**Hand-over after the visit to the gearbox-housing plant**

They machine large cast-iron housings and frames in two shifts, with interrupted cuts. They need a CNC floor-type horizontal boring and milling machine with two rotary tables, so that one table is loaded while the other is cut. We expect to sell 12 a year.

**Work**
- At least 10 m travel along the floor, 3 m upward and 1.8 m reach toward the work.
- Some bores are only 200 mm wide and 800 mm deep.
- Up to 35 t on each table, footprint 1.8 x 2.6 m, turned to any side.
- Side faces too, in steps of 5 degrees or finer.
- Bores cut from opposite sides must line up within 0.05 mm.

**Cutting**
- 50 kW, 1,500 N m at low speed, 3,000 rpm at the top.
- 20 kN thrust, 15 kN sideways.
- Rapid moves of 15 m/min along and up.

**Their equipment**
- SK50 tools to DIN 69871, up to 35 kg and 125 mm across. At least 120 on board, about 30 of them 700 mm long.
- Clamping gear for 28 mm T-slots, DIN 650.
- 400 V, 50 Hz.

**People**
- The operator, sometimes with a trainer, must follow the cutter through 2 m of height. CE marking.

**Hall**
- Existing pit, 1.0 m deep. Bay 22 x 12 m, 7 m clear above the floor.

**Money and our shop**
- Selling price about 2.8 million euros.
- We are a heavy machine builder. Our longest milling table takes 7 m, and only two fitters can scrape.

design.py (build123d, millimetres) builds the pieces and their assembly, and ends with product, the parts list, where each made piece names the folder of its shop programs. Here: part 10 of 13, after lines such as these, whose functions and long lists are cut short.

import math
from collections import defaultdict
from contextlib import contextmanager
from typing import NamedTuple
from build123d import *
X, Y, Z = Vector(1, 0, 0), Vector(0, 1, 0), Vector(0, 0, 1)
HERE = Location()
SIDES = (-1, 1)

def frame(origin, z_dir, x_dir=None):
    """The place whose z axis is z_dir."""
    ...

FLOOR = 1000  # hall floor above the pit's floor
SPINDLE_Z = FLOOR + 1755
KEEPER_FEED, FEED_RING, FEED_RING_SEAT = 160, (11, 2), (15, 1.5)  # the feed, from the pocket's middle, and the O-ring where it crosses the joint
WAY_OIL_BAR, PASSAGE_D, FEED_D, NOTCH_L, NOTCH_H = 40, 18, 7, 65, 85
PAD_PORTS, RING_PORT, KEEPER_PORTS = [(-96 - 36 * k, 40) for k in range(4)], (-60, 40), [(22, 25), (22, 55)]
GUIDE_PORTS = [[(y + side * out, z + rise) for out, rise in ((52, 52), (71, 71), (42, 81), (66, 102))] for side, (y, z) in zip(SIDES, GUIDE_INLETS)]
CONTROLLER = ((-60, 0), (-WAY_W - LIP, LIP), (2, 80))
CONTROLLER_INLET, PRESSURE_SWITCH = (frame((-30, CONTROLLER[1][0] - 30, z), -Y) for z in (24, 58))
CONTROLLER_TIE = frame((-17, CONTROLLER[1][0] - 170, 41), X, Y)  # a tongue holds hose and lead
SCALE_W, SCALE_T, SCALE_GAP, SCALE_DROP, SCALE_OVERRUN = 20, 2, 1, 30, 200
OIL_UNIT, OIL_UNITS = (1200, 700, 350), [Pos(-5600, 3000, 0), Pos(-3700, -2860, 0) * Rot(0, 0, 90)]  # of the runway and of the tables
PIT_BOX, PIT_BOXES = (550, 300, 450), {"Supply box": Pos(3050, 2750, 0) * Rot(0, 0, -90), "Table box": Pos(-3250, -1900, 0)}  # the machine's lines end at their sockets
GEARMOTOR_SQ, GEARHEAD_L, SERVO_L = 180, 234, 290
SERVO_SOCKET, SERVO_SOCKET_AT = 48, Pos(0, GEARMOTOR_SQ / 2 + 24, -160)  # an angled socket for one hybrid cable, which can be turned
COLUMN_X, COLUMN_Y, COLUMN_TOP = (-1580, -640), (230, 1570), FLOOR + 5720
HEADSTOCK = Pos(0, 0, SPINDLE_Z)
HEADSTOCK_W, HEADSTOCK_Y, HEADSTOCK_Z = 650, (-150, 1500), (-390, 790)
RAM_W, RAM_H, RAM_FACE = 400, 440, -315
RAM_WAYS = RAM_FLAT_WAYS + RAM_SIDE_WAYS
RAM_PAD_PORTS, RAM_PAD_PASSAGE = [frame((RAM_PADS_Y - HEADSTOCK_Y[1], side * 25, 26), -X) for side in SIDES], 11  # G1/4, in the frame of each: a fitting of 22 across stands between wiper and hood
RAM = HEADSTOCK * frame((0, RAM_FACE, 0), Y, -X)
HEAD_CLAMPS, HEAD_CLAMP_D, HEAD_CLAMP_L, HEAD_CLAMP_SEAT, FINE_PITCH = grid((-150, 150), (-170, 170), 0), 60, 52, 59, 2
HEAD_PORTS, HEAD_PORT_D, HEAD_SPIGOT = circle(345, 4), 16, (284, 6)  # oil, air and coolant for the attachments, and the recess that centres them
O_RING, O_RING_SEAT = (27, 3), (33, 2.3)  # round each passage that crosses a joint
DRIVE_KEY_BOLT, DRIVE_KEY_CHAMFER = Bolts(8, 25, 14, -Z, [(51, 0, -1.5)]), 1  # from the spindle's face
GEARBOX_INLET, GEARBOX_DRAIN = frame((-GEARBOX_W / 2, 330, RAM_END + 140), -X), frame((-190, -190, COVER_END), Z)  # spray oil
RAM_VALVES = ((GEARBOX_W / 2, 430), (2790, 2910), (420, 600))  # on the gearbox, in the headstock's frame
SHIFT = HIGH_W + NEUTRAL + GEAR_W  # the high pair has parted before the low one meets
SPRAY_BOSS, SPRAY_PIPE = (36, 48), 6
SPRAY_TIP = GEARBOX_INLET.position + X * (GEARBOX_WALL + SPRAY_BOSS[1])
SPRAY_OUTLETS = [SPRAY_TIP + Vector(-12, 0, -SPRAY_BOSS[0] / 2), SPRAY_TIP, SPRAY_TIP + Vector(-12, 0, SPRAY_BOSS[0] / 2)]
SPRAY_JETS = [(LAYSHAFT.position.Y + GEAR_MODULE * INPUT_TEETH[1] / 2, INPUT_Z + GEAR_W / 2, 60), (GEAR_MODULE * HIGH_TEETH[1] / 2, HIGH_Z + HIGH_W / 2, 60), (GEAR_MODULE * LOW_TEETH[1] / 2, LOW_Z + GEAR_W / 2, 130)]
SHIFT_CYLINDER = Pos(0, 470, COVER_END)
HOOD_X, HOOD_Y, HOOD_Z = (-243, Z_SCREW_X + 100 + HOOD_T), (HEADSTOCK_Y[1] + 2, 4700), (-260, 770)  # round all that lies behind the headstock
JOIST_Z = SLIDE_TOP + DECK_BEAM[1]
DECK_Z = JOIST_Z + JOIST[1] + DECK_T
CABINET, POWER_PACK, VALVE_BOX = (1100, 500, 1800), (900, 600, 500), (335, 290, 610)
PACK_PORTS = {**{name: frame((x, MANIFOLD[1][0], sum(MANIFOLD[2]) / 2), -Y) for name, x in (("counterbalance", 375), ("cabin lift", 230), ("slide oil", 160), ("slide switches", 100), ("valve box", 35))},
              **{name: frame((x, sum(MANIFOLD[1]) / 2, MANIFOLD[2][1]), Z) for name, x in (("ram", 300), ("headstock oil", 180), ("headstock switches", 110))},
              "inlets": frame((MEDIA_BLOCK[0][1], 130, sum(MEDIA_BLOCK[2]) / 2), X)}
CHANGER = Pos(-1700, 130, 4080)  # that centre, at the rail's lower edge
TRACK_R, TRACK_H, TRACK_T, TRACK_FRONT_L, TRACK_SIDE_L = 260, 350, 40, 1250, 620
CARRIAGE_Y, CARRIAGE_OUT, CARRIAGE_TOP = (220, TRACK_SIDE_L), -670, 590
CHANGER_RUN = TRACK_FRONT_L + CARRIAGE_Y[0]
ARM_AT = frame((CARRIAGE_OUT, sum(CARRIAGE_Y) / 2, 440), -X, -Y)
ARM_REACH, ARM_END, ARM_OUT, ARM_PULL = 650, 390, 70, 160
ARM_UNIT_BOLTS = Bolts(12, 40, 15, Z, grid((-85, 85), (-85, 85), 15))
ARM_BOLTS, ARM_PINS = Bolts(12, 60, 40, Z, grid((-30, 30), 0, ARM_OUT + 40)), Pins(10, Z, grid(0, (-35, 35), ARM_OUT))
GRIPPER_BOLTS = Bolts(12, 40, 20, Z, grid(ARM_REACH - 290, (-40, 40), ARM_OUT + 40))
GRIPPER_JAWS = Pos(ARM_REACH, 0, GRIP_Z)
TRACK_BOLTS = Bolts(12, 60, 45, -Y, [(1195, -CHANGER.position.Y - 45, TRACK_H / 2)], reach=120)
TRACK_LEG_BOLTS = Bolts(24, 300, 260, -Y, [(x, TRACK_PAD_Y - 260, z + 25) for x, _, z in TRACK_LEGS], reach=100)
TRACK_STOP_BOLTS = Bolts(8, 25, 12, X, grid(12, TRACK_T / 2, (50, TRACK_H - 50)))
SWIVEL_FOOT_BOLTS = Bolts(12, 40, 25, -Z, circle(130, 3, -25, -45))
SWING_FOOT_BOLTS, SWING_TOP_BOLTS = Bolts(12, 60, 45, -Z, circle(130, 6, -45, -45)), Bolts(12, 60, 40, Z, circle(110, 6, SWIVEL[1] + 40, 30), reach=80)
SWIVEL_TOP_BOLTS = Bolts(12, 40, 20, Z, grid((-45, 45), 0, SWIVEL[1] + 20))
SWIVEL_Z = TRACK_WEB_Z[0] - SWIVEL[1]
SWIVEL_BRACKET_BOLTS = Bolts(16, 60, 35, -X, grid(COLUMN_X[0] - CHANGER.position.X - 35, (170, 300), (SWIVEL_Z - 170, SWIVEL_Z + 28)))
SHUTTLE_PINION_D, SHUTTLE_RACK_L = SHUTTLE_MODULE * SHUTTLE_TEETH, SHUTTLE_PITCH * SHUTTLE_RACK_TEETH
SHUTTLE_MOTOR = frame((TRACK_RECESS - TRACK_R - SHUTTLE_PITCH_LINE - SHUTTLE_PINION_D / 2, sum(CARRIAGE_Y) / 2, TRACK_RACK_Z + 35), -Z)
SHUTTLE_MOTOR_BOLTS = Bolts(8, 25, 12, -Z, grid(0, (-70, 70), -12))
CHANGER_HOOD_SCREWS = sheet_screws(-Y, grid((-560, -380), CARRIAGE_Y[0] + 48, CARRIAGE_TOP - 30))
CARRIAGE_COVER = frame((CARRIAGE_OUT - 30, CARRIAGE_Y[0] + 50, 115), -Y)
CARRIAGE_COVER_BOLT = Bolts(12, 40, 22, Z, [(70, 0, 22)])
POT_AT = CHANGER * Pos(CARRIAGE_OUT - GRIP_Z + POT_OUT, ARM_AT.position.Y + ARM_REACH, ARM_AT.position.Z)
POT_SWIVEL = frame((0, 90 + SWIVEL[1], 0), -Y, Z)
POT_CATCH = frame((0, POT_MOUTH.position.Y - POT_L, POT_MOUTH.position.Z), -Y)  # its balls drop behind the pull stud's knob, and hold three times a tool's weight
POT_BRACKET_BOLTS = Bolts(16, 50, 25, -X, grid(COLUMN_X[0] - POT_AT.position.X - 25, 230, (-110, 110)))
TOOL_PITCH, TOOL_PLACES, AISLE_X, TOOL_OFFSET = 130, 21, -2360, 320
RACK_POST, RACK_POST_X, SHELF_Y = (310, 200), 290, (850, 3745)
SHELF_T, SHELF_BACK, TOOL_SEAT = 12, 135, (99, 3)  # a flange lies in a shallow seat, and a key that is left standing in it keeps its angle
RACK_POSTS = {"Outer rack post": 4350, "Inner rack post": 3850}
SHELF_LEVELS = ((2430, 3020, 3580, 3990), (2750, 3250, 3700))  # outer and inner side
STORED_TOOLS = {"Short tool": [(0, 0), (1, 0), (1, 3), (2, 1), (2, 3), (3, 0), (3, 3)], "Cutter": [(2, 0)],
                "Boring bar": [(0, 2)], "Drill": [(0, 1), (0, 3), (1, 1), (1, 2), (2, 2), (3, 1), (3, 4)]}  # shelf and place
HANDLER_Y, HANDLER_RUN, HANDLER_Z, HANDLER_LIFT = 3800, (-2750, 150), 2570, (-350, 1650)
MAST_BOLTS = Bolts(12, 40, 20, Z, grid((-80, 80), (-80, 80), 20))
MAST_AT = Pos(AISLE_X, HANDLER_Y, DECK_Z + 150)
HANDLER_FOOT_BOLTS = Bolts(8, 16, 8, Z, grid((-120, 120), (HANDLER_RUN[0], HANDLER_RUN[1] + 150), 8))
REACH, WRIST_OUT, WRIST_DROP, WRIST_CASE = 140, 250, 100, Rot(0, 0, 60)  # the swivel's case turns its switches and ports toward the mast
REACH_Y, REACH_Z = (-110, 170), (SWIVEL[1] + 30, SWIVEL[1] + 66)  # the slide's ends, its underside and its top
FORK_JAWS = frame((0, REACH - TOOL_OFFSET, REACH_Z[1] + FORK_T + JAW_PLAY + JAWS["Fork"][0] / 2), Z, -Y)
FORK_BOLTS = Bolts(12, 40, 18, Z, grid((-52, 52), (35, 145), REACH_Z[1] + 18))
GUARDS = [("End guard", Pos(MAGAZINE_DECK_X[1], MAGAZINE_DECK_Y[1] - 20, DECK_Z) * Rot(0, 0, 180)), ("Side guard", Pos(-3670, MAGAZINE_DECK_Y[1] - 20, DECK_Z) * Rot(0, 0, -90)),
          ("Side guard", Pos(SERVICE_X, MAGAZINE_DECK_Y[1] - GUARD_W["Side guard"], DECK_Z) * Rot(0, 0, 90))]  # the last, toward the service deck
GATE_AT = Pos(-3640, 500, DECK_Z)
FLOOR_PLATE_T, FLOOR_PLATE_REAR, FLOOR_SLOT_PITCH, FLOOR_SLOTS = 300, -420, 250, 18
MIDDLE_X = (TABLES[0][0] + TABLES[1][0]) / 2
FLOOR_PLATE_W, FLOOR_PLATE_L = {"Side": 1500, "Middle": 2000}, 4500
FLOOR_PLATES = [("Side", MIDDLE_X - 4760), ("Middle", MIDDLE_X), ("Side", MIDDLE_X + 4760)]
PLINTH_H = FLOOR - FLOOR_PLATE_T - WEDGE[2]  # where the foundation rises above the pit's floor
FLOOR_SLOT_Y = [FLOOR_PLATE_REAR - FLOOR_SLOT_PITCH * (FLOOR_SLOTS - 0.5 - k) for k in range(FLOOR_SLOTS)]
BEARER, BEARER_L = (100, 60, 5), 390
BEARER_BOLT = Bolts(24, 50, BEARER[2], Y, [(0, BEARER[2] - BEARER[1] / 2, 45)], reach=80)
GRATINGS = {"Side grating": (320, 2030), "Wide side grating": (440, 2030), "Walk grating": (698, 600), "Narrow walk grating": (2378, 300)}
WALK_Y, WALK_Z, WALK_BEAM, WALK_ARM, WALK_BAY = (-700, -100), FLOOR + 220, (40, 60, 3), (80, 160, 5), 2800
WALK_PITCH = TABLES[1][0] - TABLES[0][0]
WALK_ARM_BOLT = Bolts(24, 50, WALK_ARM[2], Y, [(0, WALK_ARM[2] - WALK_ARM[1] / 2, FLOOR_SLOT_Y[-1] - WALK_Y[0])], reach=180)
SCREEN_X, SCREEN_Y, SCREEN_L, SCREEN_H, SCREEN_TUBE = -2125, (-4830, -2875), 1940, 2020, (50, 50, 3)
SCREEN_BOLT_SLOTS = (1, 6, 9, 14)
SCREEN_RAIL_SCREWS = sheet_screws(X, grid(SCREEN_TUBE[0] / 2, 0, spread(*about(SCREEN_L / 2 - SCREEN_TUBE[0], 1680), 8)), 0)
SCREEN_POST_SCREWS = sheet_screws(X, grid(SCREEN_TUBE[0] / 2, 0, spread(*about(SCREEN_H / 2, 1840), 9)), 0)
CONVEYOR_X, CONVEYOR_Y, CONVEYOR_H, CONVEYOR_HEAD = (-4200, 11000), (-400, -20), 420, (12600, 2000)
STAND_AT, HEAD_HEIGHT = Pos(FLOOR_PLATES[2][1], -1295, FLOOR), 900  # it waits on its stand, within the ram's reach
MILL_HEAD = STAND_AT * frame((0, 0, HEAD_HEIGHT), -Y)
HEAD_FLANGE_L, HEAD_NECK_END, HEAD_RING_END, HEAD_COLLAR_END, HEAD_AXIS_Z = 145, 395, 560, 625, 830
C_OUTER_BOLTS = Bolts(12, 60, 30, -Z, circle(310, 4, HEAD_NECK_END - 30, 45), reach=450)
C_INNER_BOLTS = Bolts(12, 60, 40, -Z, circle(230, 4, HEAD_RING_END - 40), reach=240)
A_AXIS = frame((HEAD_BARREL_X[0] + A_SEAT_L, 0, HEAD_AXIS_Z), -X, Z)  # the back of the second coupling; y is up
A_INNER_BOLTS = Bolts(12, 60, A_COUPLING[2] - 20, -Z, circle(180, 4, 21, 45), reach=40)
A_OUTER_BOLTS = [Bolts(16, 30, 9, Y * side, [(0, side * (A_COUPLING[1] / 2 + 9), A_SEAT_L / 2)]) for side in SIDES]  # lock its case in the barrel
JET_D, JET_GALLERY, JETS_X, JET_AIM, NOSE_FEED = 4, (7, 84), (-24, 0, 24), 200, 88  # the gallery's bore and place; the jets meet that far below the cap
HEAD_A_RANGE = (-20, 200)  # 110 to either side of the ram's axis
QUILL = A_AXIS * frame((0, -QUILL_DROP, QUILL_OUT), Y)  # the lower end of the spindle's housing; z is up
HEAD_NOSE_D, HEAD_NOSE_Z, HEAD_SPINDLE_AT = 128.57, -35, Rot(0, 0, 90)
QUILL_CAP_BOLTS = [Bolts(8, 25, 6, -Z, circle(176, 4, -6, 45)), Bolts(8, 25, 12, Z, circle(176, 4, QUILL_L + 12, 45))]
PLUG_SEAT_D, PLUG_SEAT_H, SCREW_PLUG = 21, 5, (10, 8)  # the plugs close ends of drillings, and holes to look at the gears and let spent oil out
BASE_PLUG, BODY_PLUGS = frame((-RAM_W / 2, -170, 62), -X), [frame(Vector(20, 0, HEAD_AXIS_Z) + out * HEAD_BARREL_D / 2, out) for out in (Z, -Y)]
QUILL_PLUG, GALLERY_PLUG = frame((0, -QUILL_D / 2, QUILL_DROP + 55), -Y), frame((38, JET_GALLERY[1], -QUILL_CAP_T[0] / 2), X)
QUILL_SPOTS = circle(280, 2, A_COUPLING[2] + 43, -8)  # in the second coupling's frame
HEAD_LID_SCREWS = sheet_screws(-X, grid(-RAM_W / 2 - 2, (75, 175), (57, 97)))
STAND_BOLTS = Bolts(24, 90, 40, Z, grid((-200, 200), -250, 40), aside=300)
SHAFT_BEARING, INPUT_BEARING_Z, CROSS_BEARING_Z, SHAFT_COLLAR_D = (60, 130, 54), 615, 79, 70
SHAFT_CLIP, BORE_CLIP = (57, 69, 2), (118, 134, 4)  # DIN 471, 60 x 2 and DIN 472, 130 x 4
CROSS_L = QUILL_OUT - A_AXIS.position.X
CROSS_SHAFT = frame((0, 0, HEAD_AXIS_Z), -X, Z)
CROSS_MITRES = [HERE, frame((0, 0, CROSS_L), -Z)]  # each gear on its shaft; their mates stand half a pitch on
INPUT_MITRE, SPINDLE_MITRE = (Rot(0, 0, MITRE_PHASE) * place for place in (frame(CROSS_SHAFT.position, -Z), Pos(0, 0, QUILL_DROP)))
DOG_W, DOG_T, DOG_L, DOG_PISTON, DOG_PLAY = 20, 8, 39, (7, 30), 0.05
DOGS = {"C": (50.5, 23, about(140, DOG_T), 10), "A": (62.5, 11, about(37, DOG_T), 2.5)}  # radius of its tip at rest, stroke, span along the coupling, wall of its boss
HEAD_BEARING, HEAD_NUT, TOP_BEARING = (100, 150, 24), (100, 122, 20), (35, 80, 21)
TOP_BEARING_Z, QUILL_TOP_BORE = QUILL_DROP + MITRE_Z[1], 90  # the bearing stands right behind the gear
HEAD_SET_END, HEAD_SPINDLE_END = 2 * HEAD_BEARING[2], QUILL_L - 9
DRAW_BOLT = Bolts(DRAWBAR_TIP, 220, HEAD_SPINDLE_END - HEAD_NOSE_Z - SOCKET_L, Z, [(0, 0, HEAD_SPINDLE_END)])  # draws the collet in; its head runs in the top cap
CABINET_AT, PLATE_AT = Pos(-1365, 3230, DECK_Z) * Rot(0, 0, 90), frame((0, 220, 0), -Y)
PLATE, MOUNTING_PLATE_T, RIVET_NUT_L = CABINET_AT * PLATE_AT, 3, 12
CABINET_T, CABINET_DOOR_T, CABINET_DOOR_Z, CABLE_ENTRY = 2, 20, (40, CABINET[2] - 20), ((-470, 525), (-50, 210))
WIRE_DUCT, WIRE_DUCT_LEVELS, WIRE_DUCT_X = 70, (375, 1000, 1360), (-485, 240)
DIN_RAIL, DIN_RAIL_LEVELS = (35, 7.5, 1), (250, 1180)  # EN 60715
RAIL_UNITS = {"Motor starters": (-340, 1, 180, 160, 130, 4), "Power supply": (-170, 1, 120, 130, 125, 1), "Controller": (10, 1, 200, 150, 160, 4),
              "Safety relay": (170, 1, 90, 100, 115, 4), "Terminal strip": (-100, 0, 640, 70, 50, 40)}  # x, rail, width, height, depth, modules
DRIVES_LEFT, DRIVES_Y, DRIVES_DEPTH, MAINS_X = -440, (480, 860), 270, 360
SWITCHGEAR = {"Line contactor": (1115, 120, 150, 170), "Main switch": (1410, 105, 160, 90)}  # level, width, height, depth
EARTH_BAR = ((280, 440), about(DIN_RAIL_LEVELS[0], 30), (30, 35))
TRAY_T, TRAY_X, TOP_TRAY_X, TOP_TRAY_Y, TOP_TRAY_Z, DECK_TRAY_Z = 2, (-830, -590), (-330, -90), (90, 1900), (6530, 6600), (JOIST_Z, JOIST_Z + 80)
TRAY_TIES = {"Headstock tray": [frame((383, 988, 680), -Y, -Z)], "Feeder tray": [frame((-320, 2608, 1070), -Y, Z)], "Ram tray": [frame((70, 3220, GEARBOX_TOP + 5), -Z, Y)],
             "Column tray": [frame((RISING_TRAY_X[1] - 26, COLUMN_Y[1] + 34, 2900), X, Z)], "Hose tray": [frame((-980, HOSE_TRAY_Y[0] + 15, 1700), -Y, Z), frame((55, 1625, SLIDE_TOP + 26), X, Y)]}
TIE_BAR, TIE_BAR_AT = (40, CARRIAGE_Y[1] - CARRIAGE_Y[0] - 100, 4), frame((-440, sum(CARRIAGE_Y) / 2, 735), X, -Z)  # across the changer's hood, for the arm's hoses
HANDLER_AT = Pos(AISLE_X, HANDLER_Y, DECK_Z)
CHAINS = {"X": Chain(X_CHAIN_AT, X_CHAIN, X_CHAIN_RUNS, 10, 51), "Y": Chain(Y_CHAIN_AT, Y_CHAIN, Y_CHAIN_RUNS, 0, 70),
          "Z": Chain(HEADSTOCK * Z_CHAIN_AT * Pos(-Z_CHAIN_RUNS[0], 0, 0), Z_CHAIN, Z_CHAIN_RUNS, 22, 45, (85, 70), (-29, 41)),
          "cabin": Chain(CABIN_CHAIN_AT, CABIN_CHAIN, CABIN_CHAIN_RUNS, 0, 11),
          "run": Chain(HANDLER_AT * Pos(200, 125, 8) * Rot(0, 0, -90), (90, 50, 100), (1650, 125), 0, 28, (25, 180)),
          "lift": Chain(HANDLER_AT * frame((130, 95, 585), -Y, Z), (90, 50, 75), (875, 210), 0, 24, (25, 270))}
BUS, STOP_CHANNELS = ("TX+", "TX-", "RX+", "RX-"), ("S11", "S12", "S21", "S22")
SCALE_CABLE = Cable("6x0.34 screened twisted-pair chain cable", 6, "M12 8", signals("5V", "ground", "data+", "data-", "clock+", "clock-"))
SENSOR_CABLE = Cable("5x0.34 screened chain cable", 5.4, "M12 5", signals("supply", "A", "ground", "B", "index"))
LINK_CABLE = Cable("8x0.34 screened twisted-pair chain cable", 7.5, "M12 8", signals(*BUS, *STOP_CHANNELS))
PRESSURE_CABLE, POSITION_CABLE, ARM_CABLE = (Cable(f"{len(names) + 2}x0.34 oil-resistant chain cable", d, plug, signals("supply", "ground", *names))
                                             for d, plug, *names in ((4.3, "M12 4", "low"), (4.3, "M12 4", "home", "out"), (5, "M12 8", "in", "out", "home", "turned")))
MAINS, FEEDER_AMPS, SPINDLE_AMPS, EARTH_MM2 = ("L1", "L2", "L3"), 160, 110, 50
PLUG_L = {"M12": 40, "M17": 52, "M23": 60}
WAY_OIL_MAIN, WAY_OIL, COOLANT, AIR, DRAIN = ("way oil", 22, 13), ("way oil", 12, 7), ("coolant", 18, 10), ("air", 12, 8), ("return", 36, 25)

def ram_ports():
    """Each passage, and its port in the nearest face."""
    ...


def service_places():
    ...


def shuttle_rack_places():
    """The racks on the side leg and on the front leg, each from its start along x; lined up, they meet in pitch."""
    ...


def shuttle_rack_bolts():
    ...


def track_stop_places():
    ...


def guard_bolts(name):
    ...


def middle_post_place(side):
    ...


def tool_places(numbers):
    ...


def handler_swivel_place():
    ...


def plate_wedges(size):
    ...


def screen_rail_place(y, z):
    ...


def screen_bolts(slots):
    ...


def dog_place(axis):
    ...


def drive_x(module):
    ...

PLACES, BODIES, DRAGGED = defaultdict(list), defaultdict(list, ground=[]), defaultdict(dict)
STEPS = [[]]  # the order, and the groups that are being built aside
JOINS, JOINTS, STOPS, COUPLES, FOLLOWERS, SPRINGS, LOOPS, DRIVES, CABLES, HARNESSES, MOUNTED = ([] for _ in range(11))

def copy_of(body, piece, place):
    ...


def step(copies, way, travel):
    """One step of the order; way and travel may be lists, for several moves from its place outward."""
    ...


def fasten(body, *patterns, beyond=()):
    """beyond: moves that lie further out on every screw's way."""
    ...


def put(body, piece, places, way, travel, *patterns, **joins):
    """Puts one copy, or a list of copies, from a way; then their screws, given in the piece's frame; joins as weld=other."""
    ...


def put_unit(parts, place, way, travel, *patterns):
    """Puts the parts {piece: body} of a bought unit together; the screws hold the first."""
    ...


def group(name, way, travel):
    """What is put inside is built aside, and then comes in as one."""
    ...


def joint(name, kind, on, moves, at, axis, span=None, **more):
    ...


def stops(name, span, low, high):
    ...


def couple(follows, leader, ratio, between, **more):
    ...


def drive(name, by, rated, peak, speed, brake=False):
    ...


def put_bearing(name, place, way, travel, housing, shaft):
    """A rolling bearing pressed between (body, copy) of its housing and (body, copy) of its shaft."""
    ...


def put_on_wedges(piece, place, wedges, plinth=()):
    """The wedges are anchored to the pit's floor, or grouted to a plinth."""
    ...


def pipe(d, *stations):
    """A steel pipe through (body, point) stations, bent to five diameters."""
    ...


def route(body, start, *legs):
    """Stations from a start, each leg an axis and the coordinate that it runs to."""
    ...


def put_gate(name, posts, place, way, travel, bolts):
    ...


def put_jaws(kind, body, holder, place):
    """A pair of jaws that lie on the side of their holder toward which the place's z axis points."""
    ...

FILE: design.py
def erect_tool_rack():
    deck, middle = "Magazine deck-1", sum(SHELF_Y) / 2
    put("column", *GUARDS[-1], Z, 300, guard_bolts("Side guard"))
    for side, post, foot, levels in zip(SIDES, RACK_POSTS, (["Rack girder-1", "Magazine joist-2"], deck), SHELF_LEVELS):
        ends = [Pos(AISLE_X + side * (RACK_POST_X + RACK_POST[0] / 2), y, DECK_Z) * Rot(0, 0, angle) for y, angle in zip(SHELF_Y, (0, 180))]
        posts = [*put("column", post, ends, Z, 100, weld=deck), put("column", "Middle post", middle_post_place(side), Z, 200, weld=foot)]
        places = [Pos(AISLE_X + side * TOOL_OFFSET, middle, z) * Rot(0, 0, 90 + 90 * side) for z in levels]
        shelves = put("column", "Shelf", places[:3], X * -side, 300, weld=posts)
        if side < 0:
            shelves = [*shelves, put("column", "Top shelf", places[3], X, 300, weld=posts)]
            put("column", "Post rib", [ends[0] * Pos(0, 0, z - DECK_Z) for z in (2605, 3180, 3750, RACK_POSTS[post])], -Y, 300, weld=posts[0])
            outer = list(zip(shelves, places))
    track = put_unit({"Handler track": "column", "Handler truck": "handler"}, HANDLER_AT, Z, 3200, HANDLER_FOOT_BOLTS)
    place = MAST_AT * handler_swivel_place()
    parts = (("handler", "Handler mast", MAST_AT), ("handler slide", "Handler slide", MAST_AT), ("handler wrist", "Reach guide", place), ("handler fork", "Reach slide", place))
    with group("handler mast", Y, 1300):
        unit = step([copy_of(*part) for part in parts], Z, 100)
    mast, wrist = unit[:2], unit[1:]
    fasten("handler", MAST_BOLTS.at(MAST_AT))
    with group("handler fork", Z, 2000):
        put_jaws("Fork", "handler fork", put("handler fork", "Handler fork", place, Z, 100), place * FORK_JAWS)
    fasten("handler fork", FORK_BOLTS.at(place))
    joint("handler run", "slide", "column", "handler", MAST_AT.position, Y, HANDLER_RUN)
    joint("handler lift", "slide", "handler", "handler slide", (AISLE_X, HANDLER_Y, HANDLER_Z - 100), Z, HANDLER_LIFT)
    joint("handler swing", "hinge", "handler slide", "handler wrist", place.position + Z * 100, Z, (-90, 90))
    joint("handler reach", "slide", "handler wrist", "handler fork", place.position + Z * sum(REACH_Z) / 2, -Y, (0, REACH))
    stops("handler reach", (0, REACH), wrist[1:], wrist[1:])
    stops("handler run", HANDLER_RUN, track, track)
    stops("handler lift", HANDLER_LIFT, mast, mast)
    drive("handler run", track, 1600, 4000, 800)
    drive("handler lift", mast, 2000, 5000, 650, brake=True)
    drive("handler swing", wrist[:2], 450, 700, 90)
    drive("handler reach", wrist[1:], 2000, 2600, 200)
    for tool, places in STORED_TOOLS.items():
        for row, k in places:
            put("column", tool, outer[row][1] * Pos(tool_places([k])[0]) * Pos(0, 0, -TOOL_SEAT[1]), [Z, X], [2 * TOOL_SEAT[1], 300], rests=outer[row][0])
    for name, place in GUARDS[:-1]:
        put("column", name, place, Z, 300, guard_bolts(name))
    put_gate("gate", "Gate frame", GATE_AT, Z, 300, guard_bolts("Gate frame"))

def erect_changer():
    racks, ends = [CHANGER * place for place in shuttle_rack_places()], [CHANGER * place for place in track_stop_places()]
    front = put("column", "Front track", CHANGER, -Y, 400, TRACK_BOLTS, TRACK_LEG_BOLTS)
    for place in racks[1:]:
        put("column", "Shuttle rack", place, -Y, 100, shuttle_rack_bolts())
    far = put("column", "Track stop", ends[1], -Y, 200, TRACK_STOP_BOLTS)
    seat = CHANGER * Pos(0, 0, SWIVEL_Z)
    with group("swivel bracket", -X, 200):
        put("column", "Swivel bracket", CHANGER, Z, 100)
        swivel = put_unit({"Swivel case": "column", "Swivel flange": "swing track"}, seat, Z, 100, SWING_FOOT_BOLTS)
    fasten("column", SWIVEL_BRACKET_BOLTS.at(CHANGER))
    rail = put("swing track", "Swing track", CHANGER, Z, 500)
    fasten("swing track", SWING_TOP_BOLTS.at(seat))
    rack = put("swing track", "Shuttle rack", racks[0], -X, 100, shuttle_rack_bolts())
    arm = CHANGER * ARM_AT
    with group("changer carriage", Y, 700):
        carriage = put("changer", "Changer carriage", CHANGER, Z, 100)
        motor = put_unit({"Shuttle motor case": "changer", "Shuttle motor shaft": "shuttle pinion"}, CHANGER * SHUTTLE_MOTOR, Z, 700, SHUTTLE_MOTOR_BOLTS._replace(reach=600))
        pinion = put("shuttle pinion", "Shuttle pinion", CHANGER * SHUTTLE_MOTOR, -Z, 300, press=motor[1])
        unit = put_unit({"Arm cylinder": "changer", "Arm piston": "arm piston", "Arm swivel flange": "changer arm"}, arm, -X, 400, ARM_UNIT_BOLTS)
        puller, turner = unit[:2], unit[1:]
        put("changer", "Carriage cover", CHANGER * CARRIAGE_COVER, -Y, 100, CARRIAGE_COVER_BOLT)
        put("changer arm", "Changer arm", arm, -X, 100, ARM_BOLTS)
        for end in (arm, arm * Rot(0, 0, 180)):
            put_jaws("Gripper", "changer arm", put("changer arm", "Gripper", end, -X, 100, GRIPPER_BOLTS), end * GRIPPER_JAWS)
        with group("changer hood", Z, 400):
            hood = put("changer", "Changer hood", CHANGER, Z, 100)
            walls = put("changer", "Changer hood end", [CHANGER, CHANGER * Pos(0, CARRIAGE_Y[1] - CARRIAGE_Y[0] - 98, 0)], Z, 700, weld=hood)
            put("changer", "Tie bar", CHANGER * TIE_BAR_AT, -Z, 400, weld=walls)
        fasten("changer", CHANGER_HOOD_SCREWS.at(CHANGER))
    home = put("swing track", "Track stop", ends[0], Y, 200, TRACK_STOP_BOLTS)
    joint("changer swing", "hinge", "column", "swing track", seat.position + Z * 100, Z, (0, 90))
    joint("changer run", "slide", "swing track", "changer", (CHANGER * Pos(-TRACK_R, sum(CARRIAGE_Y) / 2, TRACK_H / 2)).position, -Y, (0, CHANGER_RUN), after={"changer swing": 90})
    joint("shuttle pinion", "hinge", "changer", "shuttle pinion", (CHANGER * SHUTTLE_MOTOR).position, Z)
    at_spindle = {"changer swing": 90, "changer run": CHANGER_RUN}
    joint("arm pull", "slide", "changer", "arm piston", arm.position, -X, (0, ARM_PULL))
    joint("arm turn", "hinge", "arm piston", "changer arm", arm.position, -X, (0, 180), after={**at_spindle, "arm pull": ARM_PULL})
    STOPS.append({"joint": "changer swing", "at": 90, "between": [rail, front]})
    stops("changer run", (0, CHANGER_RUN), (carriage, home), (carriage, far))
    stops("arm pull", (0, ARM_PULL), puller, puller)
    couple("shuttle pinion", "changer run", 360 / (math.pi * SHUTTLE_PINION_D), (pinion, rack), unit=True)
    drive("changer swing", swivel, 450, 700, 45)
    drive("changer run", motor, 1800, 4000, 390)
    drive("arm pull", puller, 12000, 14000, 120)
    drive("arm turn", turner, 400, 600, 90)
    put("column", "Pot bracket", POT_AT, Z, 600, POT_BRACKET_BOLTS)
    tilter = put_unit({"Swivel case": "column", "Swivel flange": "tool pot"}, POT_AT * POT_SWIVEL, Z, 600, SWIVEL_FOOT_BOLTS)
    put("tool pot", "Tool pot", POT_AT * POT_SWIVEL, [-Y, X, Z], [16, 60, 600], SWIVEL_TOP_BOLTS._replace(reach=150))
    put("tool pot", "Pot catch", POT_AT * POT_SWIVEL * POT_CATCH, X, 80)
    joint("pot tilt", "hinge", "column", "tool pot", POT_AT.position + Y * 190, -Y, (0, 90), after={"changer swing": 90})
    drive("pot tilt", tilter, 450, 700, 90)


def put_floor_nuts(points, way):
    put("ground", "T nut", [Pos(x, y, FLOOR) * Rot(0, 0, 90) for x, y, _ in points], way, 2100)


def bearer_places():
    level = FLOOR + BEARER[1] / 2
    return [[frame((x, y, level), way, Z.cross(way)) for y in slots] for x, way, slots in ((1790, -X, FLOOR_SLOT_Y[:17:4]), (3550, X, FLOOR_SLOT_Y[:9:8]))]


def walk_arm_places():
    return [[frame((x + side * (FLOOR_PLATE_W[size] / 2 - 180), WALK_Y[0], FLOOR + WALK_ARM[1] / 2), Y, -X) for side in SIDES] for size, x in FLOOR_PLATES]


def erect_floor_plates():
    conveyor = put_unit({"Conveyor": "ground", "Conveyor shaft": "conveyor shaft"}, HERE, -Y, 600)
    MOUNTED.append(conveyor[0])
    joint("conveyor", "hinge", "ground", "conveyor shaft", (CONVEYOR_HEAD[0], sum(CONVEYOR_Y) / 2, CONVEYOR_HEAD[1]), Y)
    drive("conveyor", conveyor, 600, 900, 40)
    for size, x in FLOOR_PLATES:
        place = Pos(x, FLOOR_PLATE_REAR - FLOOR_PLATE_L / 2, 0)
        MOUNTED.append(put("ground", f"{size} plinth", place, Z, 100))
        plate = put_on_wedges(f"{size} floor plate", place * Pos(0, 0, PLINTH_H), plate_wedges(size), MOUNTED[-1])
        if size == "Middle":  # the walk between the tables; the outer plates' pockets stay open
            put("ground", "Anchor plug", [place * Pos(0, 0, FLOOR) * wedge for wedge in plate_wedges(size)], Z, 50, rests=plate)
    bolts = [*(BEARER_BOLT.at(p) for row in bearer_places() for p in row), *(WALK_ARM_BOLT.at(p) for row in walk_arm_places() for p in row), screen_bolts(SCREEN_BOLT_SLOTS), STAND_BOLTS.at(STAND_AT)]
    put_floor_nuts([seat for pattern in bolts for seat in pattern.seats], X)
    put("ground", "Slot cover", [Pos(0, y, FLOOR) for y in FLOOR_SLOT_Y[:-1]], Z, 100, rests="Middle floor plate-1")


def erect_walkways():
    left, right = (put("ground", "Grating bearer", places, Z, 100, BEARER_BOLT) for places in bearer_places())
    start, length, level = FLOOR_SLOT_Y[0] + 10, GRATINGS["Side grating"][1], FLOOR + BEARER[1]
    for bearer, place in list(zip(left, bearer_places()[0]))[::2]:
        put("ground", "Grating stop", Pos(1762, place.position.Y + BEARER[0] / 2, FLOOR), Z, 200, weld=bearer)
    put("ground", "Side grating", Pos(1440, start, level), Z, 100, rests=left[:3])
    put("ground", "Side grating", Pos(1440, start + length + 2, level), Z, 100, rests=left[3:])
    put("ground", "Wide side grating", Pos(3590, start, level), [Z, -X], [50, 700], rests=right)
    arms = [put("ground", "Walkway arm", places, Z, 100, WALK_ARM_BOLT) for places in walk_arm_places()]
    first, level = MIDDLE_X - WALK_PITCH - WALK_BAY / 2, WALK_Z - WALK_BEAM[1] / 2
    halves = [put("ground", "Walkway beam", [frame((x, WALK_Y[1] - v, level), X) for v in (20, 280)], [Z, -Y], [20, 500], weld=under)
              for x, under in ((first, arms[0] + arms[1][:1]), (MIDDLE_X, arms[1][1:] + arms[2]))]
    for k, under in enumerate(arms):
        x = first + k * WALK_PITCH
        front = put("ground", "Short walkway beam", frame((x, WALK_Y[0] + 20, level), X), Z, 100, weld=under)
        for u in range(0, WALK_BAY, WALK_BAY // 4):
            put("ground", "Walk grating", Pos(x + u + 1, WALK_Y[0], WALK_Z), Z, 100, rests=[front, *halves[x + u >= MIDDLE_X]])
        if k < 2:
            put("ground", "Narrow walk grating", Pos(x + WALK_BAY + 1, WALK_Y[1] - 300, WALK_Z), Z, 100, rests=halves[k])
    half = SCREEN_TUBE[0] / 2
    for k, y in enumerate(SCREEN_Y, 1):
        with group(f"screen {k}", Z, 300):
            sole = put("ground", "Screen rail", screen_rail_place(y, FLOOR + half), Z, 100)
            posts = put("ground", "Screen post", [Pos(SCREEN_X, y + v, FLOOR) for v in (half, SCREEN_L - half)], X, 100, SCREEN_POST_SCREWS, weld=sole)
            rail = put("ground", "Screen rail", screen_rail_place(y, FLOOR + SCREEN_H - half), Z, 100, SCREEN_RAIL_SCREWS, weld=posts)
            put("ground", "Screen sheet", [frame((SCREEN_X - half - 2, y + v, FLOOR + 10), X) for v in (10, SCREEN_L / 2 + 2)], -X, 100, weld=[sole, rail])
    fasten("ground", screen_bolts(SCREEN_BOLT_SLOTS))


def put_plugs(body, *places):
    for place in places:
        put(body, "Screw plug", place, place.z_axis.direction, 50)


def erect_head_quill():
    """Gives the mitre gears of the spindle and of the cross shaft."""
    quill, cross = MILL_HEAD * QUILL, MILL_HEAD * CROSS_SHAFT
    place, housing = quill * HEAD_SPINDLE_AT, ("head quill", put("head quill", "Head quill", quill, Z, 100))
    with group("head spindle", -Z, 500):
        spindle = put("head spindle", "Head spindle", place, Z, 100)
        for k in range(2):
            put_bearing("Head bearing", place * Pos(0, 0, k * HEAD_BEARING[2]), Z, 400, housing, ("head spindle", spindle))
        put("head spindle", "Lock nut M100", place * Pos(0, 0, HEAD_SET_END), Z, 400)
        gear = put("head spindle", "Mitre gear", place * SPINDLE_MITRE, Z, 400, press=spindle)
        put_unit({"Tool collet": "head spindle", "Collet fingers": "head spindle"}, place * Pos(0, 0, HEAD_NOSE_Z), -Z, 200)
        fasten("head spindle", DRAW_BOLT.at(place))
    put_bearing("Bearing 307", place * Pos(0, 0, TOP_BEARING_Z), Z, 150, housing, ("head spindle", spindle))
    put("head spindle", "Circlip 35", place * Pos(0, 0, TOP_BEARING_Z + TOP_BEARING[2]), Z, 150, snap=spindle)
    with group("nose cap", -Z, 100):
        put("head quill", "Quill nose cap", quill, Z, 100)
        put("head quill", "Feed O-ring", quill * Pos(0, NOSE_FEED, -FEED_RING_SEAT[1] / 2), Z, 20)
        put_plugs("head quill", quill * GALLERY_PLUG)
    fasten("head quill", QUILL_CAP_BOLTS[0].at(quill))
    put("head quill", "Quill top cap", quill, Z, 100, QUILL_CAP_BOLTS[1])
    put_plugs("head quill", quill * QUILL_PLUG * Pos(0, 0, -PLUG_SEAT_H), *(MILL_HEAD * A_AXIS * Pos(at) for at in QUILL_SPOTS))
    put("head spindle", "Drive key", [place * Pos(0, 0, HEAD_NOSE_Z) * Rot(0, 0, angle) for angle in (0, 180)], -Z, 50, DRIVE_KEY_BOLT)
    with group("cross shaft", X, 200):
        shaft = put("cross shaft", "Cross shaft", cross, Z, 100)
        put_bearing("Bearing 3312", cross * Pos(0, 0, CROSS_BEARING_Z), -X, 100, housing, ("cross shaft", shaft))
        return [gear, *(put("cross shaft", "Mitre gear", cross * seat, way, 100, press=shaft) for seat, way in zip(CROSS_MITRES, (X, -X)))]


def erect_head_body():
    """Gives the body and the input shaft's gear."""
    body = put("head body", "Head body", MILL_HEAD, Z, 100)
    put_plugs("head body", *(MILL_HEAD * place * Pos(0, 0, -PLUG_SEAT_H) for place in BODY_PLUGS))
    with group("input shaft", Y, 300):
        shaft = put("input shaft", "Input shaft", MILL_HEAD, Z, 100)
        put_bearing("Bearing 3312", MILL_HEAD * Pos(0, 0, INPUT_BEARING_Z), -Y, 200, ("head body", body), ("input shaft", shaft))
        put("input shaft", "Circlip 60", MILL_HEAD * Pos(0, 0, INPUT_BEARING_Z + SHAFT_BEARING[2]), -Y, 200, snap=shaft)
    put("head body", "Circlip 130", MILL_HEAD * Pos(0, 0, INPUT_BEARING_Z - BORE_CLIP[2]), Y, 400, snap=body)
    return body, put("input shaft", "Mitre gear", MILL_HEAD * INPUT_MITRE, [-Y, -X], [50, 200], press=shaft)


def put_coupling(axis, turns, on, place, way, travel):
    """Gives rotor, case and dog."""
    parts = ((turns, f"{axis} coupling rotor", place), (on, f"{axis} coupling case", place), (f"{axis.lower()} dog", "Coupling dog", place * dog_place(axis)))
    return step([copy_of(*part) for part in parts], way, travel)


def erect_milling_head():
    stand = put("ground", "Head stand", STAND_AT, Z, 100, STAND_BOLTS)
    swivel, ring = MILL_HEAD * A_AXIS, MILL_HEAD * Pos(0, 0, HEAD_NECK_END)
    with group("milling head", Z, 500):
        last, second, third = erect_head_quill()
        a_unit = put_coupling("A", "head quill", "head body", swivel, X, 100)
        fasten("head quill", A_INNER_BOLTS.at(swivel))
        with group("head body", X, 400):
            body, first = erect_head_body()
        fasten("head body", *(bolts.at(swivel) for bolts in A_OUTER_BOLTS))
        c_unit = put_coupling("C", "head body", "ground", ring, Y, 300)
        fasten("head body", C_INNER_BOLTS.at(MILL_HEAD))
        base = put("ground", "Head base", MILL_HEAD, Y, 150, C_OUTER_BOLTS, rests=stand)
        put("ground", "O-ring", [MILL_HEAD * Pos(x, y, O_RING_SEAT[1] - O_RING[1] / 2) for x, y, _ in HEAD_PORTS], Y, 20, glue=base)  # bonded in, to stay while the head is off the ram
        put("ground", "Head stud", [MILL_HEAD * Pos(seat) for seat in HEAD_CLAMPS], Y, 100)
        put_plugs("ground", MILL_HEAD * BASE_PLUG * Pos(0, 0, -PLUG_SEAT_H))
        put("ground", "Head lid", MILL_HEAD, -X, 50, HEAD_LID_SCREWS)
    JOINS.extend([[body, a_unit[1], "press"], [c_unit[1], stand, "rests"]])
    joint("head c", "hinge", "ground", "head body", ring.position - Y * 80, -Y, holds_by=c_unit[:2])
    joint("head a", "hinge", "head body", "head quill", swivel.position - X * 30, -X, HEAD_A_RANGE, holds_by=a_unit[:2])
    for axis, on, place, unit in (("C", "head body", ring, c_unit[::2]), ("A", "head quill", swivel, a_unit[::2])):
        name, stroke = f"{axis.lower()} dog", DOGS[axis][1]
        joint(name, "slide", on, name, (place * dog_place(axis) * Pos(DOG_L / 4, 0, 0)).position, -place.x_axis.direction, (0, stroke))
        stops(name, (0, stroke), unit, unit)
        drive(name, unit, *(bar / 10 * DOG_PISTON[1] * DOG_T for bar in (40, 60)), 50)
    joint("head spindle", "hinge", "head quill", "head spindle", (MILL_HEAD * QUILL).position, Z)
    joint("cross shaft", "hinge", "head quill", "cross shaft", (MILL_HEAD * CROSS_SHAFT * Pos(0, 0, CROSS_L / 2)).position, -X)
    joint("input shaft", "hinge", "head body", "input shaft", (MILL_HEAD * Pos(0, 0, INPUT_BEARING_Z + SHAFT_BEARING[2] / 2)).position, -Y)
    couple("cross shaft", "head spindle", 1, (third, last))
    FOLLOWERS.append({"joint": "input shaft", "between": [first, second], "pushed": True})  # it turns with the spindle and with the quill


def flow(of, bar, place, start, end):
    return {"of": of, "bar": bar, "in": list((place * Pos(start)).position), "out": list((place * Pos(end)).position), "bore": 5}


def way_oil_flow(way, length, at, pocket):
    """From a port of a slide's flow controller to a point in the pocket that it feeds, both in the way's frame."""
    return flow("oil", WAY_OIL_BAR, way, (NOTCH_L - length / 2 + 10, *at), pocket)


def legs_round_the_ram(side, gap, end):
    """From above, down one side of the ram and round it to a port on or beside one of its faces."""
    near, above, below = side * (RAM_W / 2 + gap), SPINDLE_Z + RAM_H / 2 + gap, SPINDLE_Z - RAM_H / 2 - gap
    if abs(end.X) < RAM_W / 2 - 1:
        return [("x", near), ("z", above if end.Z > SPINDLE_Z else below), ("x", end.X), ("z", end.Z)]
    return [("x", near), *[("z", above), ("x", -near)] * (side * end.X < 0), ("z", end.Z), ("x", end.X)]


def pipe_ram_pads():
    """The cartridges that the headstock's second way leaves feed the ram's pads. The pipes pass between ram and fittings."""
    controller, top = PLACES["Flow controller"][3], SPINDLE_Z + HEADSTOCK_Z[1]
    spare = sorted([*PAD_PORTS[2:], RING_PORT, KEEPER_PORTS[1], *GUIDE_PORTS[0], *GUIDE_PORTS[1]])
    for k, (at, end) in enumerate(zip(spare, [(HEADSTOCK * way * mouth).position for way in RAM_WAYS for mouth in RAM_PAD_PORTS])):
        cap, layer = controller * Pos(CONTROLLER[0][0], *at), 7 * (k // 6)
        (_, side), *round_the_ram = legs_round_the_ram(-1, 12, end)
        pipe(6, *route("headstock", cap, ("z", top + 158 - 7 * k), ("x", HOOD_X[0] + 59 - layer), ("y", end.Y + 36 + 7 * (k % 6)), ("z", top - 70 + layer),
                       ("x", side + layer), *round_the_ram, ("y", end.Y)))


def pipe_ram():
    """From the ram's valves to its passages, the gearbox and the shift cylinder."""
    (left, _), (front, rear), (_, high) = RAM_VALVES
    for k, (_, mouth) in enumerate(ram_ports()):
        end, start = (RAM * mouth).position, (left + 30 + 15 * k, front, SPINDLE_Z + high - 50 - 9 * k)
        *stations, _ = route("ram", start, ("y", end.Y + 9 * (k % 4 - 1.5)), *legs_round_the_ram(1, 12 + 9 * (k // 4), end))
        pipe(8, *stations, ("ram", end))
    outlets = [(left + 15, rear, SPINDLE_Z + high - 170 + 26 * k) for k in range(4)]
    inlet, drain = ((RAM * mouth).position for mouth in (GEARBOX_INLET, GEARBOX_DRAIN))
    pipe(8, *route("ram", outlets[0], ("y", inlet.Y), ("z", inlet.Z), ("x", inlet.X)))
    pipe(12, *route("ram", outlets[1], ("y", drain.Y + 60), ("x", drain.X), ("z", drain.Z), ("y", drain.Y)))
    for outlet, (level, z, short) in zip(SPRAY_OUTLETS, SPRAY_JETS):
        start, jet = (RAM * Pos(outlet)).position, (RAM * Pos(-short, level, z)).position
        away = ("x", start.X - 10) if outlet == SPRAY_TIP else ("y", jet.Y)
        pipe(SPRAY_PIPE, *route("ram", start, away, ("z", jet.Z)), ("ram", jet))
    barrel = (RAM * SHIFT_CYLINDER).position
    for start, along in zip(outlets[2:], (25, SHIFT + 45)):
        pipe(8, *route("ram", start, ("y", barrel.Y + along), ("x", 100), ("z", barrel.Z), ("x", 31)))


def erect_services():
    MOUNTED.extend(put("ground", "Way oil unit", OIL_UNITS, -X, 1500))
    MOUNTED.extend(put("ground", name, place, Z, 300) for name, place in PIT_BOXES.items())
    pipe_ram_pads()
    pipe_ram()


# ======== Wiring ========
class Harness:
    """Gathers ends, ties, runs and cables. The z axis of an end's place is the way out of it, its x axis the row of its pins."""

    def __init__(self, name, after=None):
        self.points = {}
        self.listed = {"name": name, "after": after or STEPS[0][-1]["put"][-1], "ends": {}, "holds": {}, "runs": [], "wires": [], "cables": []}
        HARNESSES.append(self.listed)

    def end(self, name, on, by, place, **more):
        self.points[name] = place.position
        self.listed["ends"][name] = {**({"on": on} if on else {}), "by": by, "at": list(place.position), "out": list(place.z_axis.direction), "row": list(place.x_axis.direction), **more}
        return name

    def fit_after(self, step, *names):
        for name in names:
            (self.listed["ends"] | self.listed["holds"])[name]["after"] = step

    def plug(self, name, on, cable, place):
        if on.startswith(("Scale head", "Spindle sensor", "Door switch", "Landing frame")):  # these come with their leads
            return self.end(name, on, "lead", place)
        return self.end(name, on, cable.plug, place, keyed="label", fitted_in_place=True)

    def tie(self, name, on, place, how="tie"):
        self.points[name] = place.position
        self.listed["holds"][name] = {how: on, "at": list(place.position), "along": list(place.x_axis.direction)}
        return name

    def breakout(self, name, at, along):
        self.points[name] = Vector(at)
        self.listed["holds"][name] = {"at": list(at), "along": list(along)}
        return name

    def span(self, start, end, slack, **more):
        """A short free run."""
        self.run(start, [], end, length=round((1 + slack) * self.length(start, [], end)), **more)

    def run(self, start, legs, end, tray=None, length=0, within=HERE, **more):
        """Each leg names the coordinates that change, in the frame within. In a tray it is laid along its legs; else it hangs free."""
        points = [dict(zip("xyz", (within.inverse() * Pos(self.points[start])).position))]
        for axes, *values in legs:
            points.append(points[-1] | dict(zip(axes, values)))
        corners = [(within * Pos(*point.values())).position for point in points[1:]]
        via = [start, 0 if tray or more.get("dressed") else length or self.length(start, corners, end), *map(list, corners), end]
        self.listed["runs"].append({"via": via, **({"dressed": True, "in": tray + "-1"} if tray else {}), **more})

    def length(self, start, corners, end):
        """From behind one plug to behind the other, with the corners rounded."""
        points = [self.points[start], *corners, self.points[end]]
        legs = [b - a for a, b in zip(points, points[1:])]
        halves = [math.radians(a.get_angle(b)) / 2 for a, b in zip(legs, legs[1:])]
        saved = sum(min(a.length, b.length, 200) * (1 - half / math.tan(half)) for a, b, half in zip(legs, legs[1:], halves) if half)
        plugs = sum(PLUG_L.get(self.listed["ends"].get(name, {}).get("by", "")[:3], 0) for name in (start, end))
        return round(sum(leg.length for leg in legs) - saved - plugs)

    def chain(self, chain, piece, bracket, lane=""):
        fixed, moving = (self.tie(on[:-2].lower() + lane, on, tie) for on, tie in zip((piece, bracket), chain.ties))
        a, b = ((chain.bend.inverse() * tie).position for tie in chain.ties)
        length = a.X + b.X + math.pi * (b.Z - a.Z) / 2
        self.listed["runs"].append({"via": [fixed, round(length), moving], "chain": True})
        return fixed, moving

    def cable(self, name, cable, start, end):
        taken = sum(len(other.get("cores", ())) for other in self.listed["cables"] if other["to"] == end)
        cores = [[signal if signal in ("PE", "+24V", "0V") else f"{name} {signal}", str(pin), str(taken + pin), colour, amps] for pin, (signal, colour, amps) in enumerate(cable.cores, 1)]
        self.listed["cables"].append({"kind": cable.kind, "d": cable.d, "from": start, "to": end, "cores": cores})

    def hoses(self, name, sizes, source, outlet, unit, inlet):
        """Hoses side by side from the outlets of one copy to the inlets of another. Gives both ends."""
        pitch = max(d for _, d, _ in sizes) + 8
        ends = self.end(f"{name} outlet", source, "fitting", outlet, pitch=pitch), self.end(name, unit, "fitting", inlet, pitch=pitch)
        self.listed["cables"] += [{"kind": f"black {medium} hose {d}x{bore}", "d": d, "from": ends[0], "to": ends[1]} for medium, d, bore in sizes]
        return ends

    def feed(self, name, hose, outlet, unit, inlet):
        """One more hose from a row of outlets."""
        medium, d, bore = hose
        self.listed["cables"].append({"kind": f"black {medium} hose {d}x{bore}", "d": d, "from": outlet, "to": self.end(name, unit, "fitting", inlet)})
        return name

    def flow_controller(self, number, outlet, socket, corner=None):
        """Its hose, and the lead of its pressure switch. Both come from the tie on its tongue, which is given back, or from a tie round the corner."""
        unit, place = f"Flow controller-{number}", PLACES["Flow controller"][number - 1]
        tie = corner or self.tie(f"tongue {number}", unit, place * CONTROLLER_TIE)
        switch = self.plug(f"pressure switch {number}", unit, PRESSURE_CABLE, place * PRESSURE_SWITCH)
        self.cable(switch, PRESSURE_CABLE, switch, socket)
        for end in (self.feed(f"flow controller {number}", WAY_OIL, outlet, unit, place * CONTROLLER_INLET), switch):
            self.span(tie, end, 0.22 if corner else 0.01)
            self.fit_after(unit, tie, end)
        return tie

    def wires(self, nets, start, end, size, amps, colour="black"):
        for pin, net in enumerate(nets, 1):
            wire, load = (f"{EARTH_MM2} mm2 flex 600 V green-yellow", 0) if net == "PE" else (f"{size} mm2 flex 600 V {colour}", amps)
            self.listed["wires"].append([net, f"{start}.{pin}", f"{end}.{pin}", wire, load])


def on_plate(x, y, z, out, row=None):
    return PLATE * frame((x, y, z), out, row)


def under_drive(module, aside=0, depth=170):
    return on_plate(drive_x(module) + aside, DRIVES_Y[0], depth, -Y, Z)


def rail_terminal(unit, side, aside=0):
    """On the upper or the lower side of a unit on a rail."""
    x, rail, _, high, *_ = RAIL_UNITS[unit]
    return on_plate(x + aside, DIN_RAIL_LEVELS[rail] + side * high / 2, 30, Y * side)


def mains_terminal(unit, side):
    level, _, high, _ = SWITCHGEAR[unit]
    return on_plate(MAINS_X, level + side * high / 2, 45, Y * side)


def servo_socket(motor, out, gearhead=GEARHEAD_L):
    """The mouth of a motor's socket, turned to look the way out."""
    piece, number = motor.rsplit("-", 1)
    return frame((PLACES[piece][int(number) - 1] * Pos(0, 0, -gearhead) * SERVO_SOCKET_AT).position + out * SERVO_SOCKET / 2, out)


def scale_socket(number, out):
    return frame((PLACES["Scale head"][number - 1] * Pos(0, -20, -SCALE_DROP - 3)).position + out * 44, out)

def pack_port(name):
    return service_places()[0] * PACK_PORTS[name]


def pack_way_oil(harness, slide):
    """The power pack's two outlets for a slide's flow controllers, and the socket for their pressure switches."""
    return (harness.end("way oil outlets", "Power pack-1", "fitting", pack_port(f"{slide} oil"), pitch=20),
            harness.plug("pressure inputs", "Power pack-1", SCALE_CABLE, pack_port(f"{slide} switches")))


def box_socket(name, x, z=60):
    return PIT_BOXES[name] * frame((x, -PIT_BOX[1] / 2, z), -Y)


def from_cabinet(harness, name, cable, source):
    """A cable's end in the cabinet: source is a drive module and how far aside, or a place along the terminal strip."""
    if not isinstance(source, tuple):
        return harness.end(f"{name} terminals", "Terminal strip-1", "ferrule", rail_terminal("Terminal strip", -1, source), pitch=6)
    if cable in (SCALE_CABLE, SENSOR_CABLE):
        return harness.end(f"{name} input", "Drives-1", "D-sub 9", under_drive(*source), keyed="label")
    return harness.end(f"{name} drive", "Drives-1", "ferrule", under_drive(*source), pitch=10)


def along_deck(start, lane, d):
    """Down from the cabinet into a lane of the tray under the deck; cables from the terminal strip pass over those from the drives."""
    floor, over = JOIST_Z + TRAY_T + d / 2 + 1, 32 * (start.Z < DECK_Z + WIRE_DUCT_LEVELS[0])
    return [("z", floor + over), ("x", TRAY_X[0] + lane), ("y", 2620), *[("yz", 2380, floor)] * bool(over)]


def up_column(start, lane, d):
    """On up the column's back, and round its rear way into the tray under the cap."""
    clear = TRAY_T + d / 2 + 1
    return [*along_deck(start, lane, d), ("y", COLUMN_Y[1] + clear), ("z", TOP_TRAY_Z[0] + clear), ("y", TOP_TRAY_Y[1] - 0.7 * lane), ("x", TOP_TRAY_X[1] - lane)]


def wire_feeder():
    harness, box = Harness("Feeder"), "Supply box"
    fixed, moving = harness.chain(CHAINS["X"], "X drag chain-1", "Feeder tray-1")
    supply, earth = harness.end("hall supply", box + "-1", "screw", box_socket(box, 110), pitch=35), harness.end("hall earth", box + "-1", "screw", box_socket(box, 40))
    link = harness.plug("floor cabinet", box + "-1", LINK_CABLE, box_socket(box, 0))
    couplings, inlets = harness.hoses("services", [WAY_OIL_MAIN, COOLANT, AIR], box + "-1", box_socket(box, 140, 130), "Power pack-1", pack_port("inlets"))
    for end in (supply, earth, link, couplings):
        harness.span(fixed, end, 0.01)
    top, bar = mains_terminal("Main switch", 1), on_plate(MAINS_X + 30, DIN_RAIL_LEVELS[0], EARTH_BAR[2][1], -Y, Z)
    switch, stud = harness.end("main switch", "Main switch-1", "screw", top, pitch=35), harness.end("earth bar", "Cabinet-1", "ring M10", bar)
    strip = from_cabinet(harness, "link", LINK_CABLE, 280)
    branch, level = harness.tie("branch", "Feeder tray-1", *TRAY_TIES["Feeder tray"]), [("z", 1190), ("y", 2800), ("yz", 3000, 1140)]
    harness.run(moving, [("x", harness.points[branch].X)], branch, "Feeder tray")
    harness.run(branch, [*level, ("y", 3730), ("x", -1435), ("z", top.position.Z + 240), ("xy", top.position.X, top.position.Y)], switch, "Feeder tray")
    harness.run(branch, [*level, ("y", 3690), ("x", -1480), ("z", DECK_Z - 60), ("xyz", bar.position.X + 8, bar.position.Y, DECK_Z + 30)], stud, "Feeder tray")
    harness.run(branch, [*level, ("y", 3630), ("x", -1450), ("z", DECK_Z - 45), ("xy", *list(harness.points[strip])[:2])], strip, "Feeder tray")
    harness.span(branch, inlets, 0.2)
    harness.wires(MAINS, supply, switch, 95, FEEDER_AMPS)
    harness.wires(["PE"], earth, stud, EARTH_MM2, 0)
    harness.cable("link", LINK_CABLE, strip, link)


def cabinet_links():
    """Name, both ends (unit and place), nets, mm2 and amps of each link on the mounting plate; those without nets are patch cables."""
    rail = lambda unit, side, aside=0: (unit, rail_terminal(unit, side, aside))
    strip, drives = lambda aside: rail("Terminal strip", 1, aside), lambda x: ("Drives", on_plate(x, DRIVES_Y[1], 45, Y))
    beside = lambda unit, up: (unit, on_plate(MAINS_X - SWITCHGEAR[unit][1] / 2, SWITCHGEAR[unit][0] + up, 40, -X))
    three, direct = lambda name: [f"{name} {net}" for net in "UVW"], ["+24V", "0V"]
    return [("Auxiliary mains", beside("Main switch", -50), rail("Motor starters", 1), [f"Switched {net}" for net in MAINS], 16, 28),
            ("Pump starter", rail("Motor starters", -1, -65), strip(-260), three("pumps"), 4, 21), ("Fan starter", rail("Motor starters", -1, -20), strip(-180), three("fan"), 1.5, 0.8),
            ("Supply input", rail("Motor starters", -1, 25), rail("Power supply", -1, -35), three("supply"), 1.5, 1.8),
            ("Supply output", rail("Power supply", -1, 30), strip(-120), direct, 10, 40), ("Controller supply", rail("Controller", -1, -70), strip(-60), direct, 1, 2),
            ("Drives supply", drives(-250), strip(0), direct, 2.5, 12), ("Relay supply", rail("Safety relay", -1, -24), strip(60), direct, 1, 0.3),
            *((f"{name.capitalize()} stop channels", rail("Safety relay", 1, aside), strip(at), [f"{name} {net}" for net in STOP_CHANNELS], 0.75, 0.1)
              for name, aside, at in (("console", -30, 110), ("gate", 0, 155), ("link", 30, 295))),
            ("Landing gate channels", rail("Controller", 1, 40), strip(-220), [f"landing gate {net}" for net in STOP_CHANNELS], 0.75, 0.1),
            ("Torque off", rail("Safety relay", -1), drives(60), ["STO A", "STO B"], 0.75, 0.2),
            ("Line coil", rail("Safety relay", -1, 24), beside("Line contactor", -60), ["line coil", "0V"], 0.75, 0.5),
            ("Pump coil", rail("Controller", 1, -60), rail("Motor starters", 1, 65), ["pump coil", "0V"], 0.75, 0.3),
            ("Cooler", rail("Motor starters", 1, -65), ("Cabinet", on_plate(-200, CABINET[2] - CABINET_T, 30, -Y)), three("cooler"), 1.5, 3),
            ("Earth terminals", strip(255), ("Cabinet", on_plate(MAINS_X - 30, EARTH_BAR[1][1], 32, Y)), ["PE"], EARTH_MM2, 0),
            ("Drive bus", rail("Controller", -1, -20), drives(-150), None, 0, 0), ("Field bus", rail("Controller", -1, 20), strip(200), None, 0, 0)]


def nearest_duct(place):
    return min((DECK_Z + level for level in WIRE_DUCT_LEVELS), key=lambda z: abs(z - place.position.Z))


def wire_cabinet():
    line = on_plate(MAINS_X, DRIVES_Y[1], 45, Y)
    for name, ends in (("Switched", (("Main switch", mains_terminal("Main switch", -1)), ("Line contactor", mains_terminal("Line contactor", 1)))),
                       ("Line", (("Line contactor", mains_terminal("Line contactor", -1)), ("Drives", line)))):
        harness = Harness(f"{name} mains")
        start, end = (harness.end(unit, unit + "-1", "screw", place, pitch=35) for unit, place in ends)
        harness.run(start, [], end, dressed=True)
        harness.wires([f"{name} {net}" for net in MAINS], start, end, 95, 135)
    for k, (name, *ends, nets, size, amps) in enumerate(cabinet_links()):
        harness, y = Harness(name, "Terminal strip-1"), PLATE_AT.position.Y - 20 - 3 * k
        start, end = (harness.end(unit, unit + "-1", *(("ferrule", place) if nets else ("RJ45", place)), **({"pitch": 6 + size // 2} if nets else {"keyed": "label"})) for unit, place in ends)
        a, b = ((CABINET_AT.inverse() * place).position for _, place in ends)
        near, far = (at.Z if abs(place.z_axis.direction.Z) < 0.5 else nearest_duct(place) - DECK_Z for at, (_, place) in zip((a, b), ends))
        if abs(near - far) < 100:
            level = far if far == b.Z else near
            legs = [("z", level)] * (level != a.Z) + [("x", b.X)] * (level != b.Z)
        else:
            legs = [("z", near), ("xy", WIRE_DUCT_X[0] + 15 * (k % 3 - 1), y), ("z", far), ("xy", b.X, b.Y)]
        harness.run(start, legs, end, "Cabinet", within=CABINET_AT)
        if nets:
            harness.wires(nets, start, end, size, amps, "black" if len(nets) == 3 else "blue")
        else:
            harness.listed["cables"].append({"kind": "Cat6 patch cable", "d": 5, "from": start, "to": end})
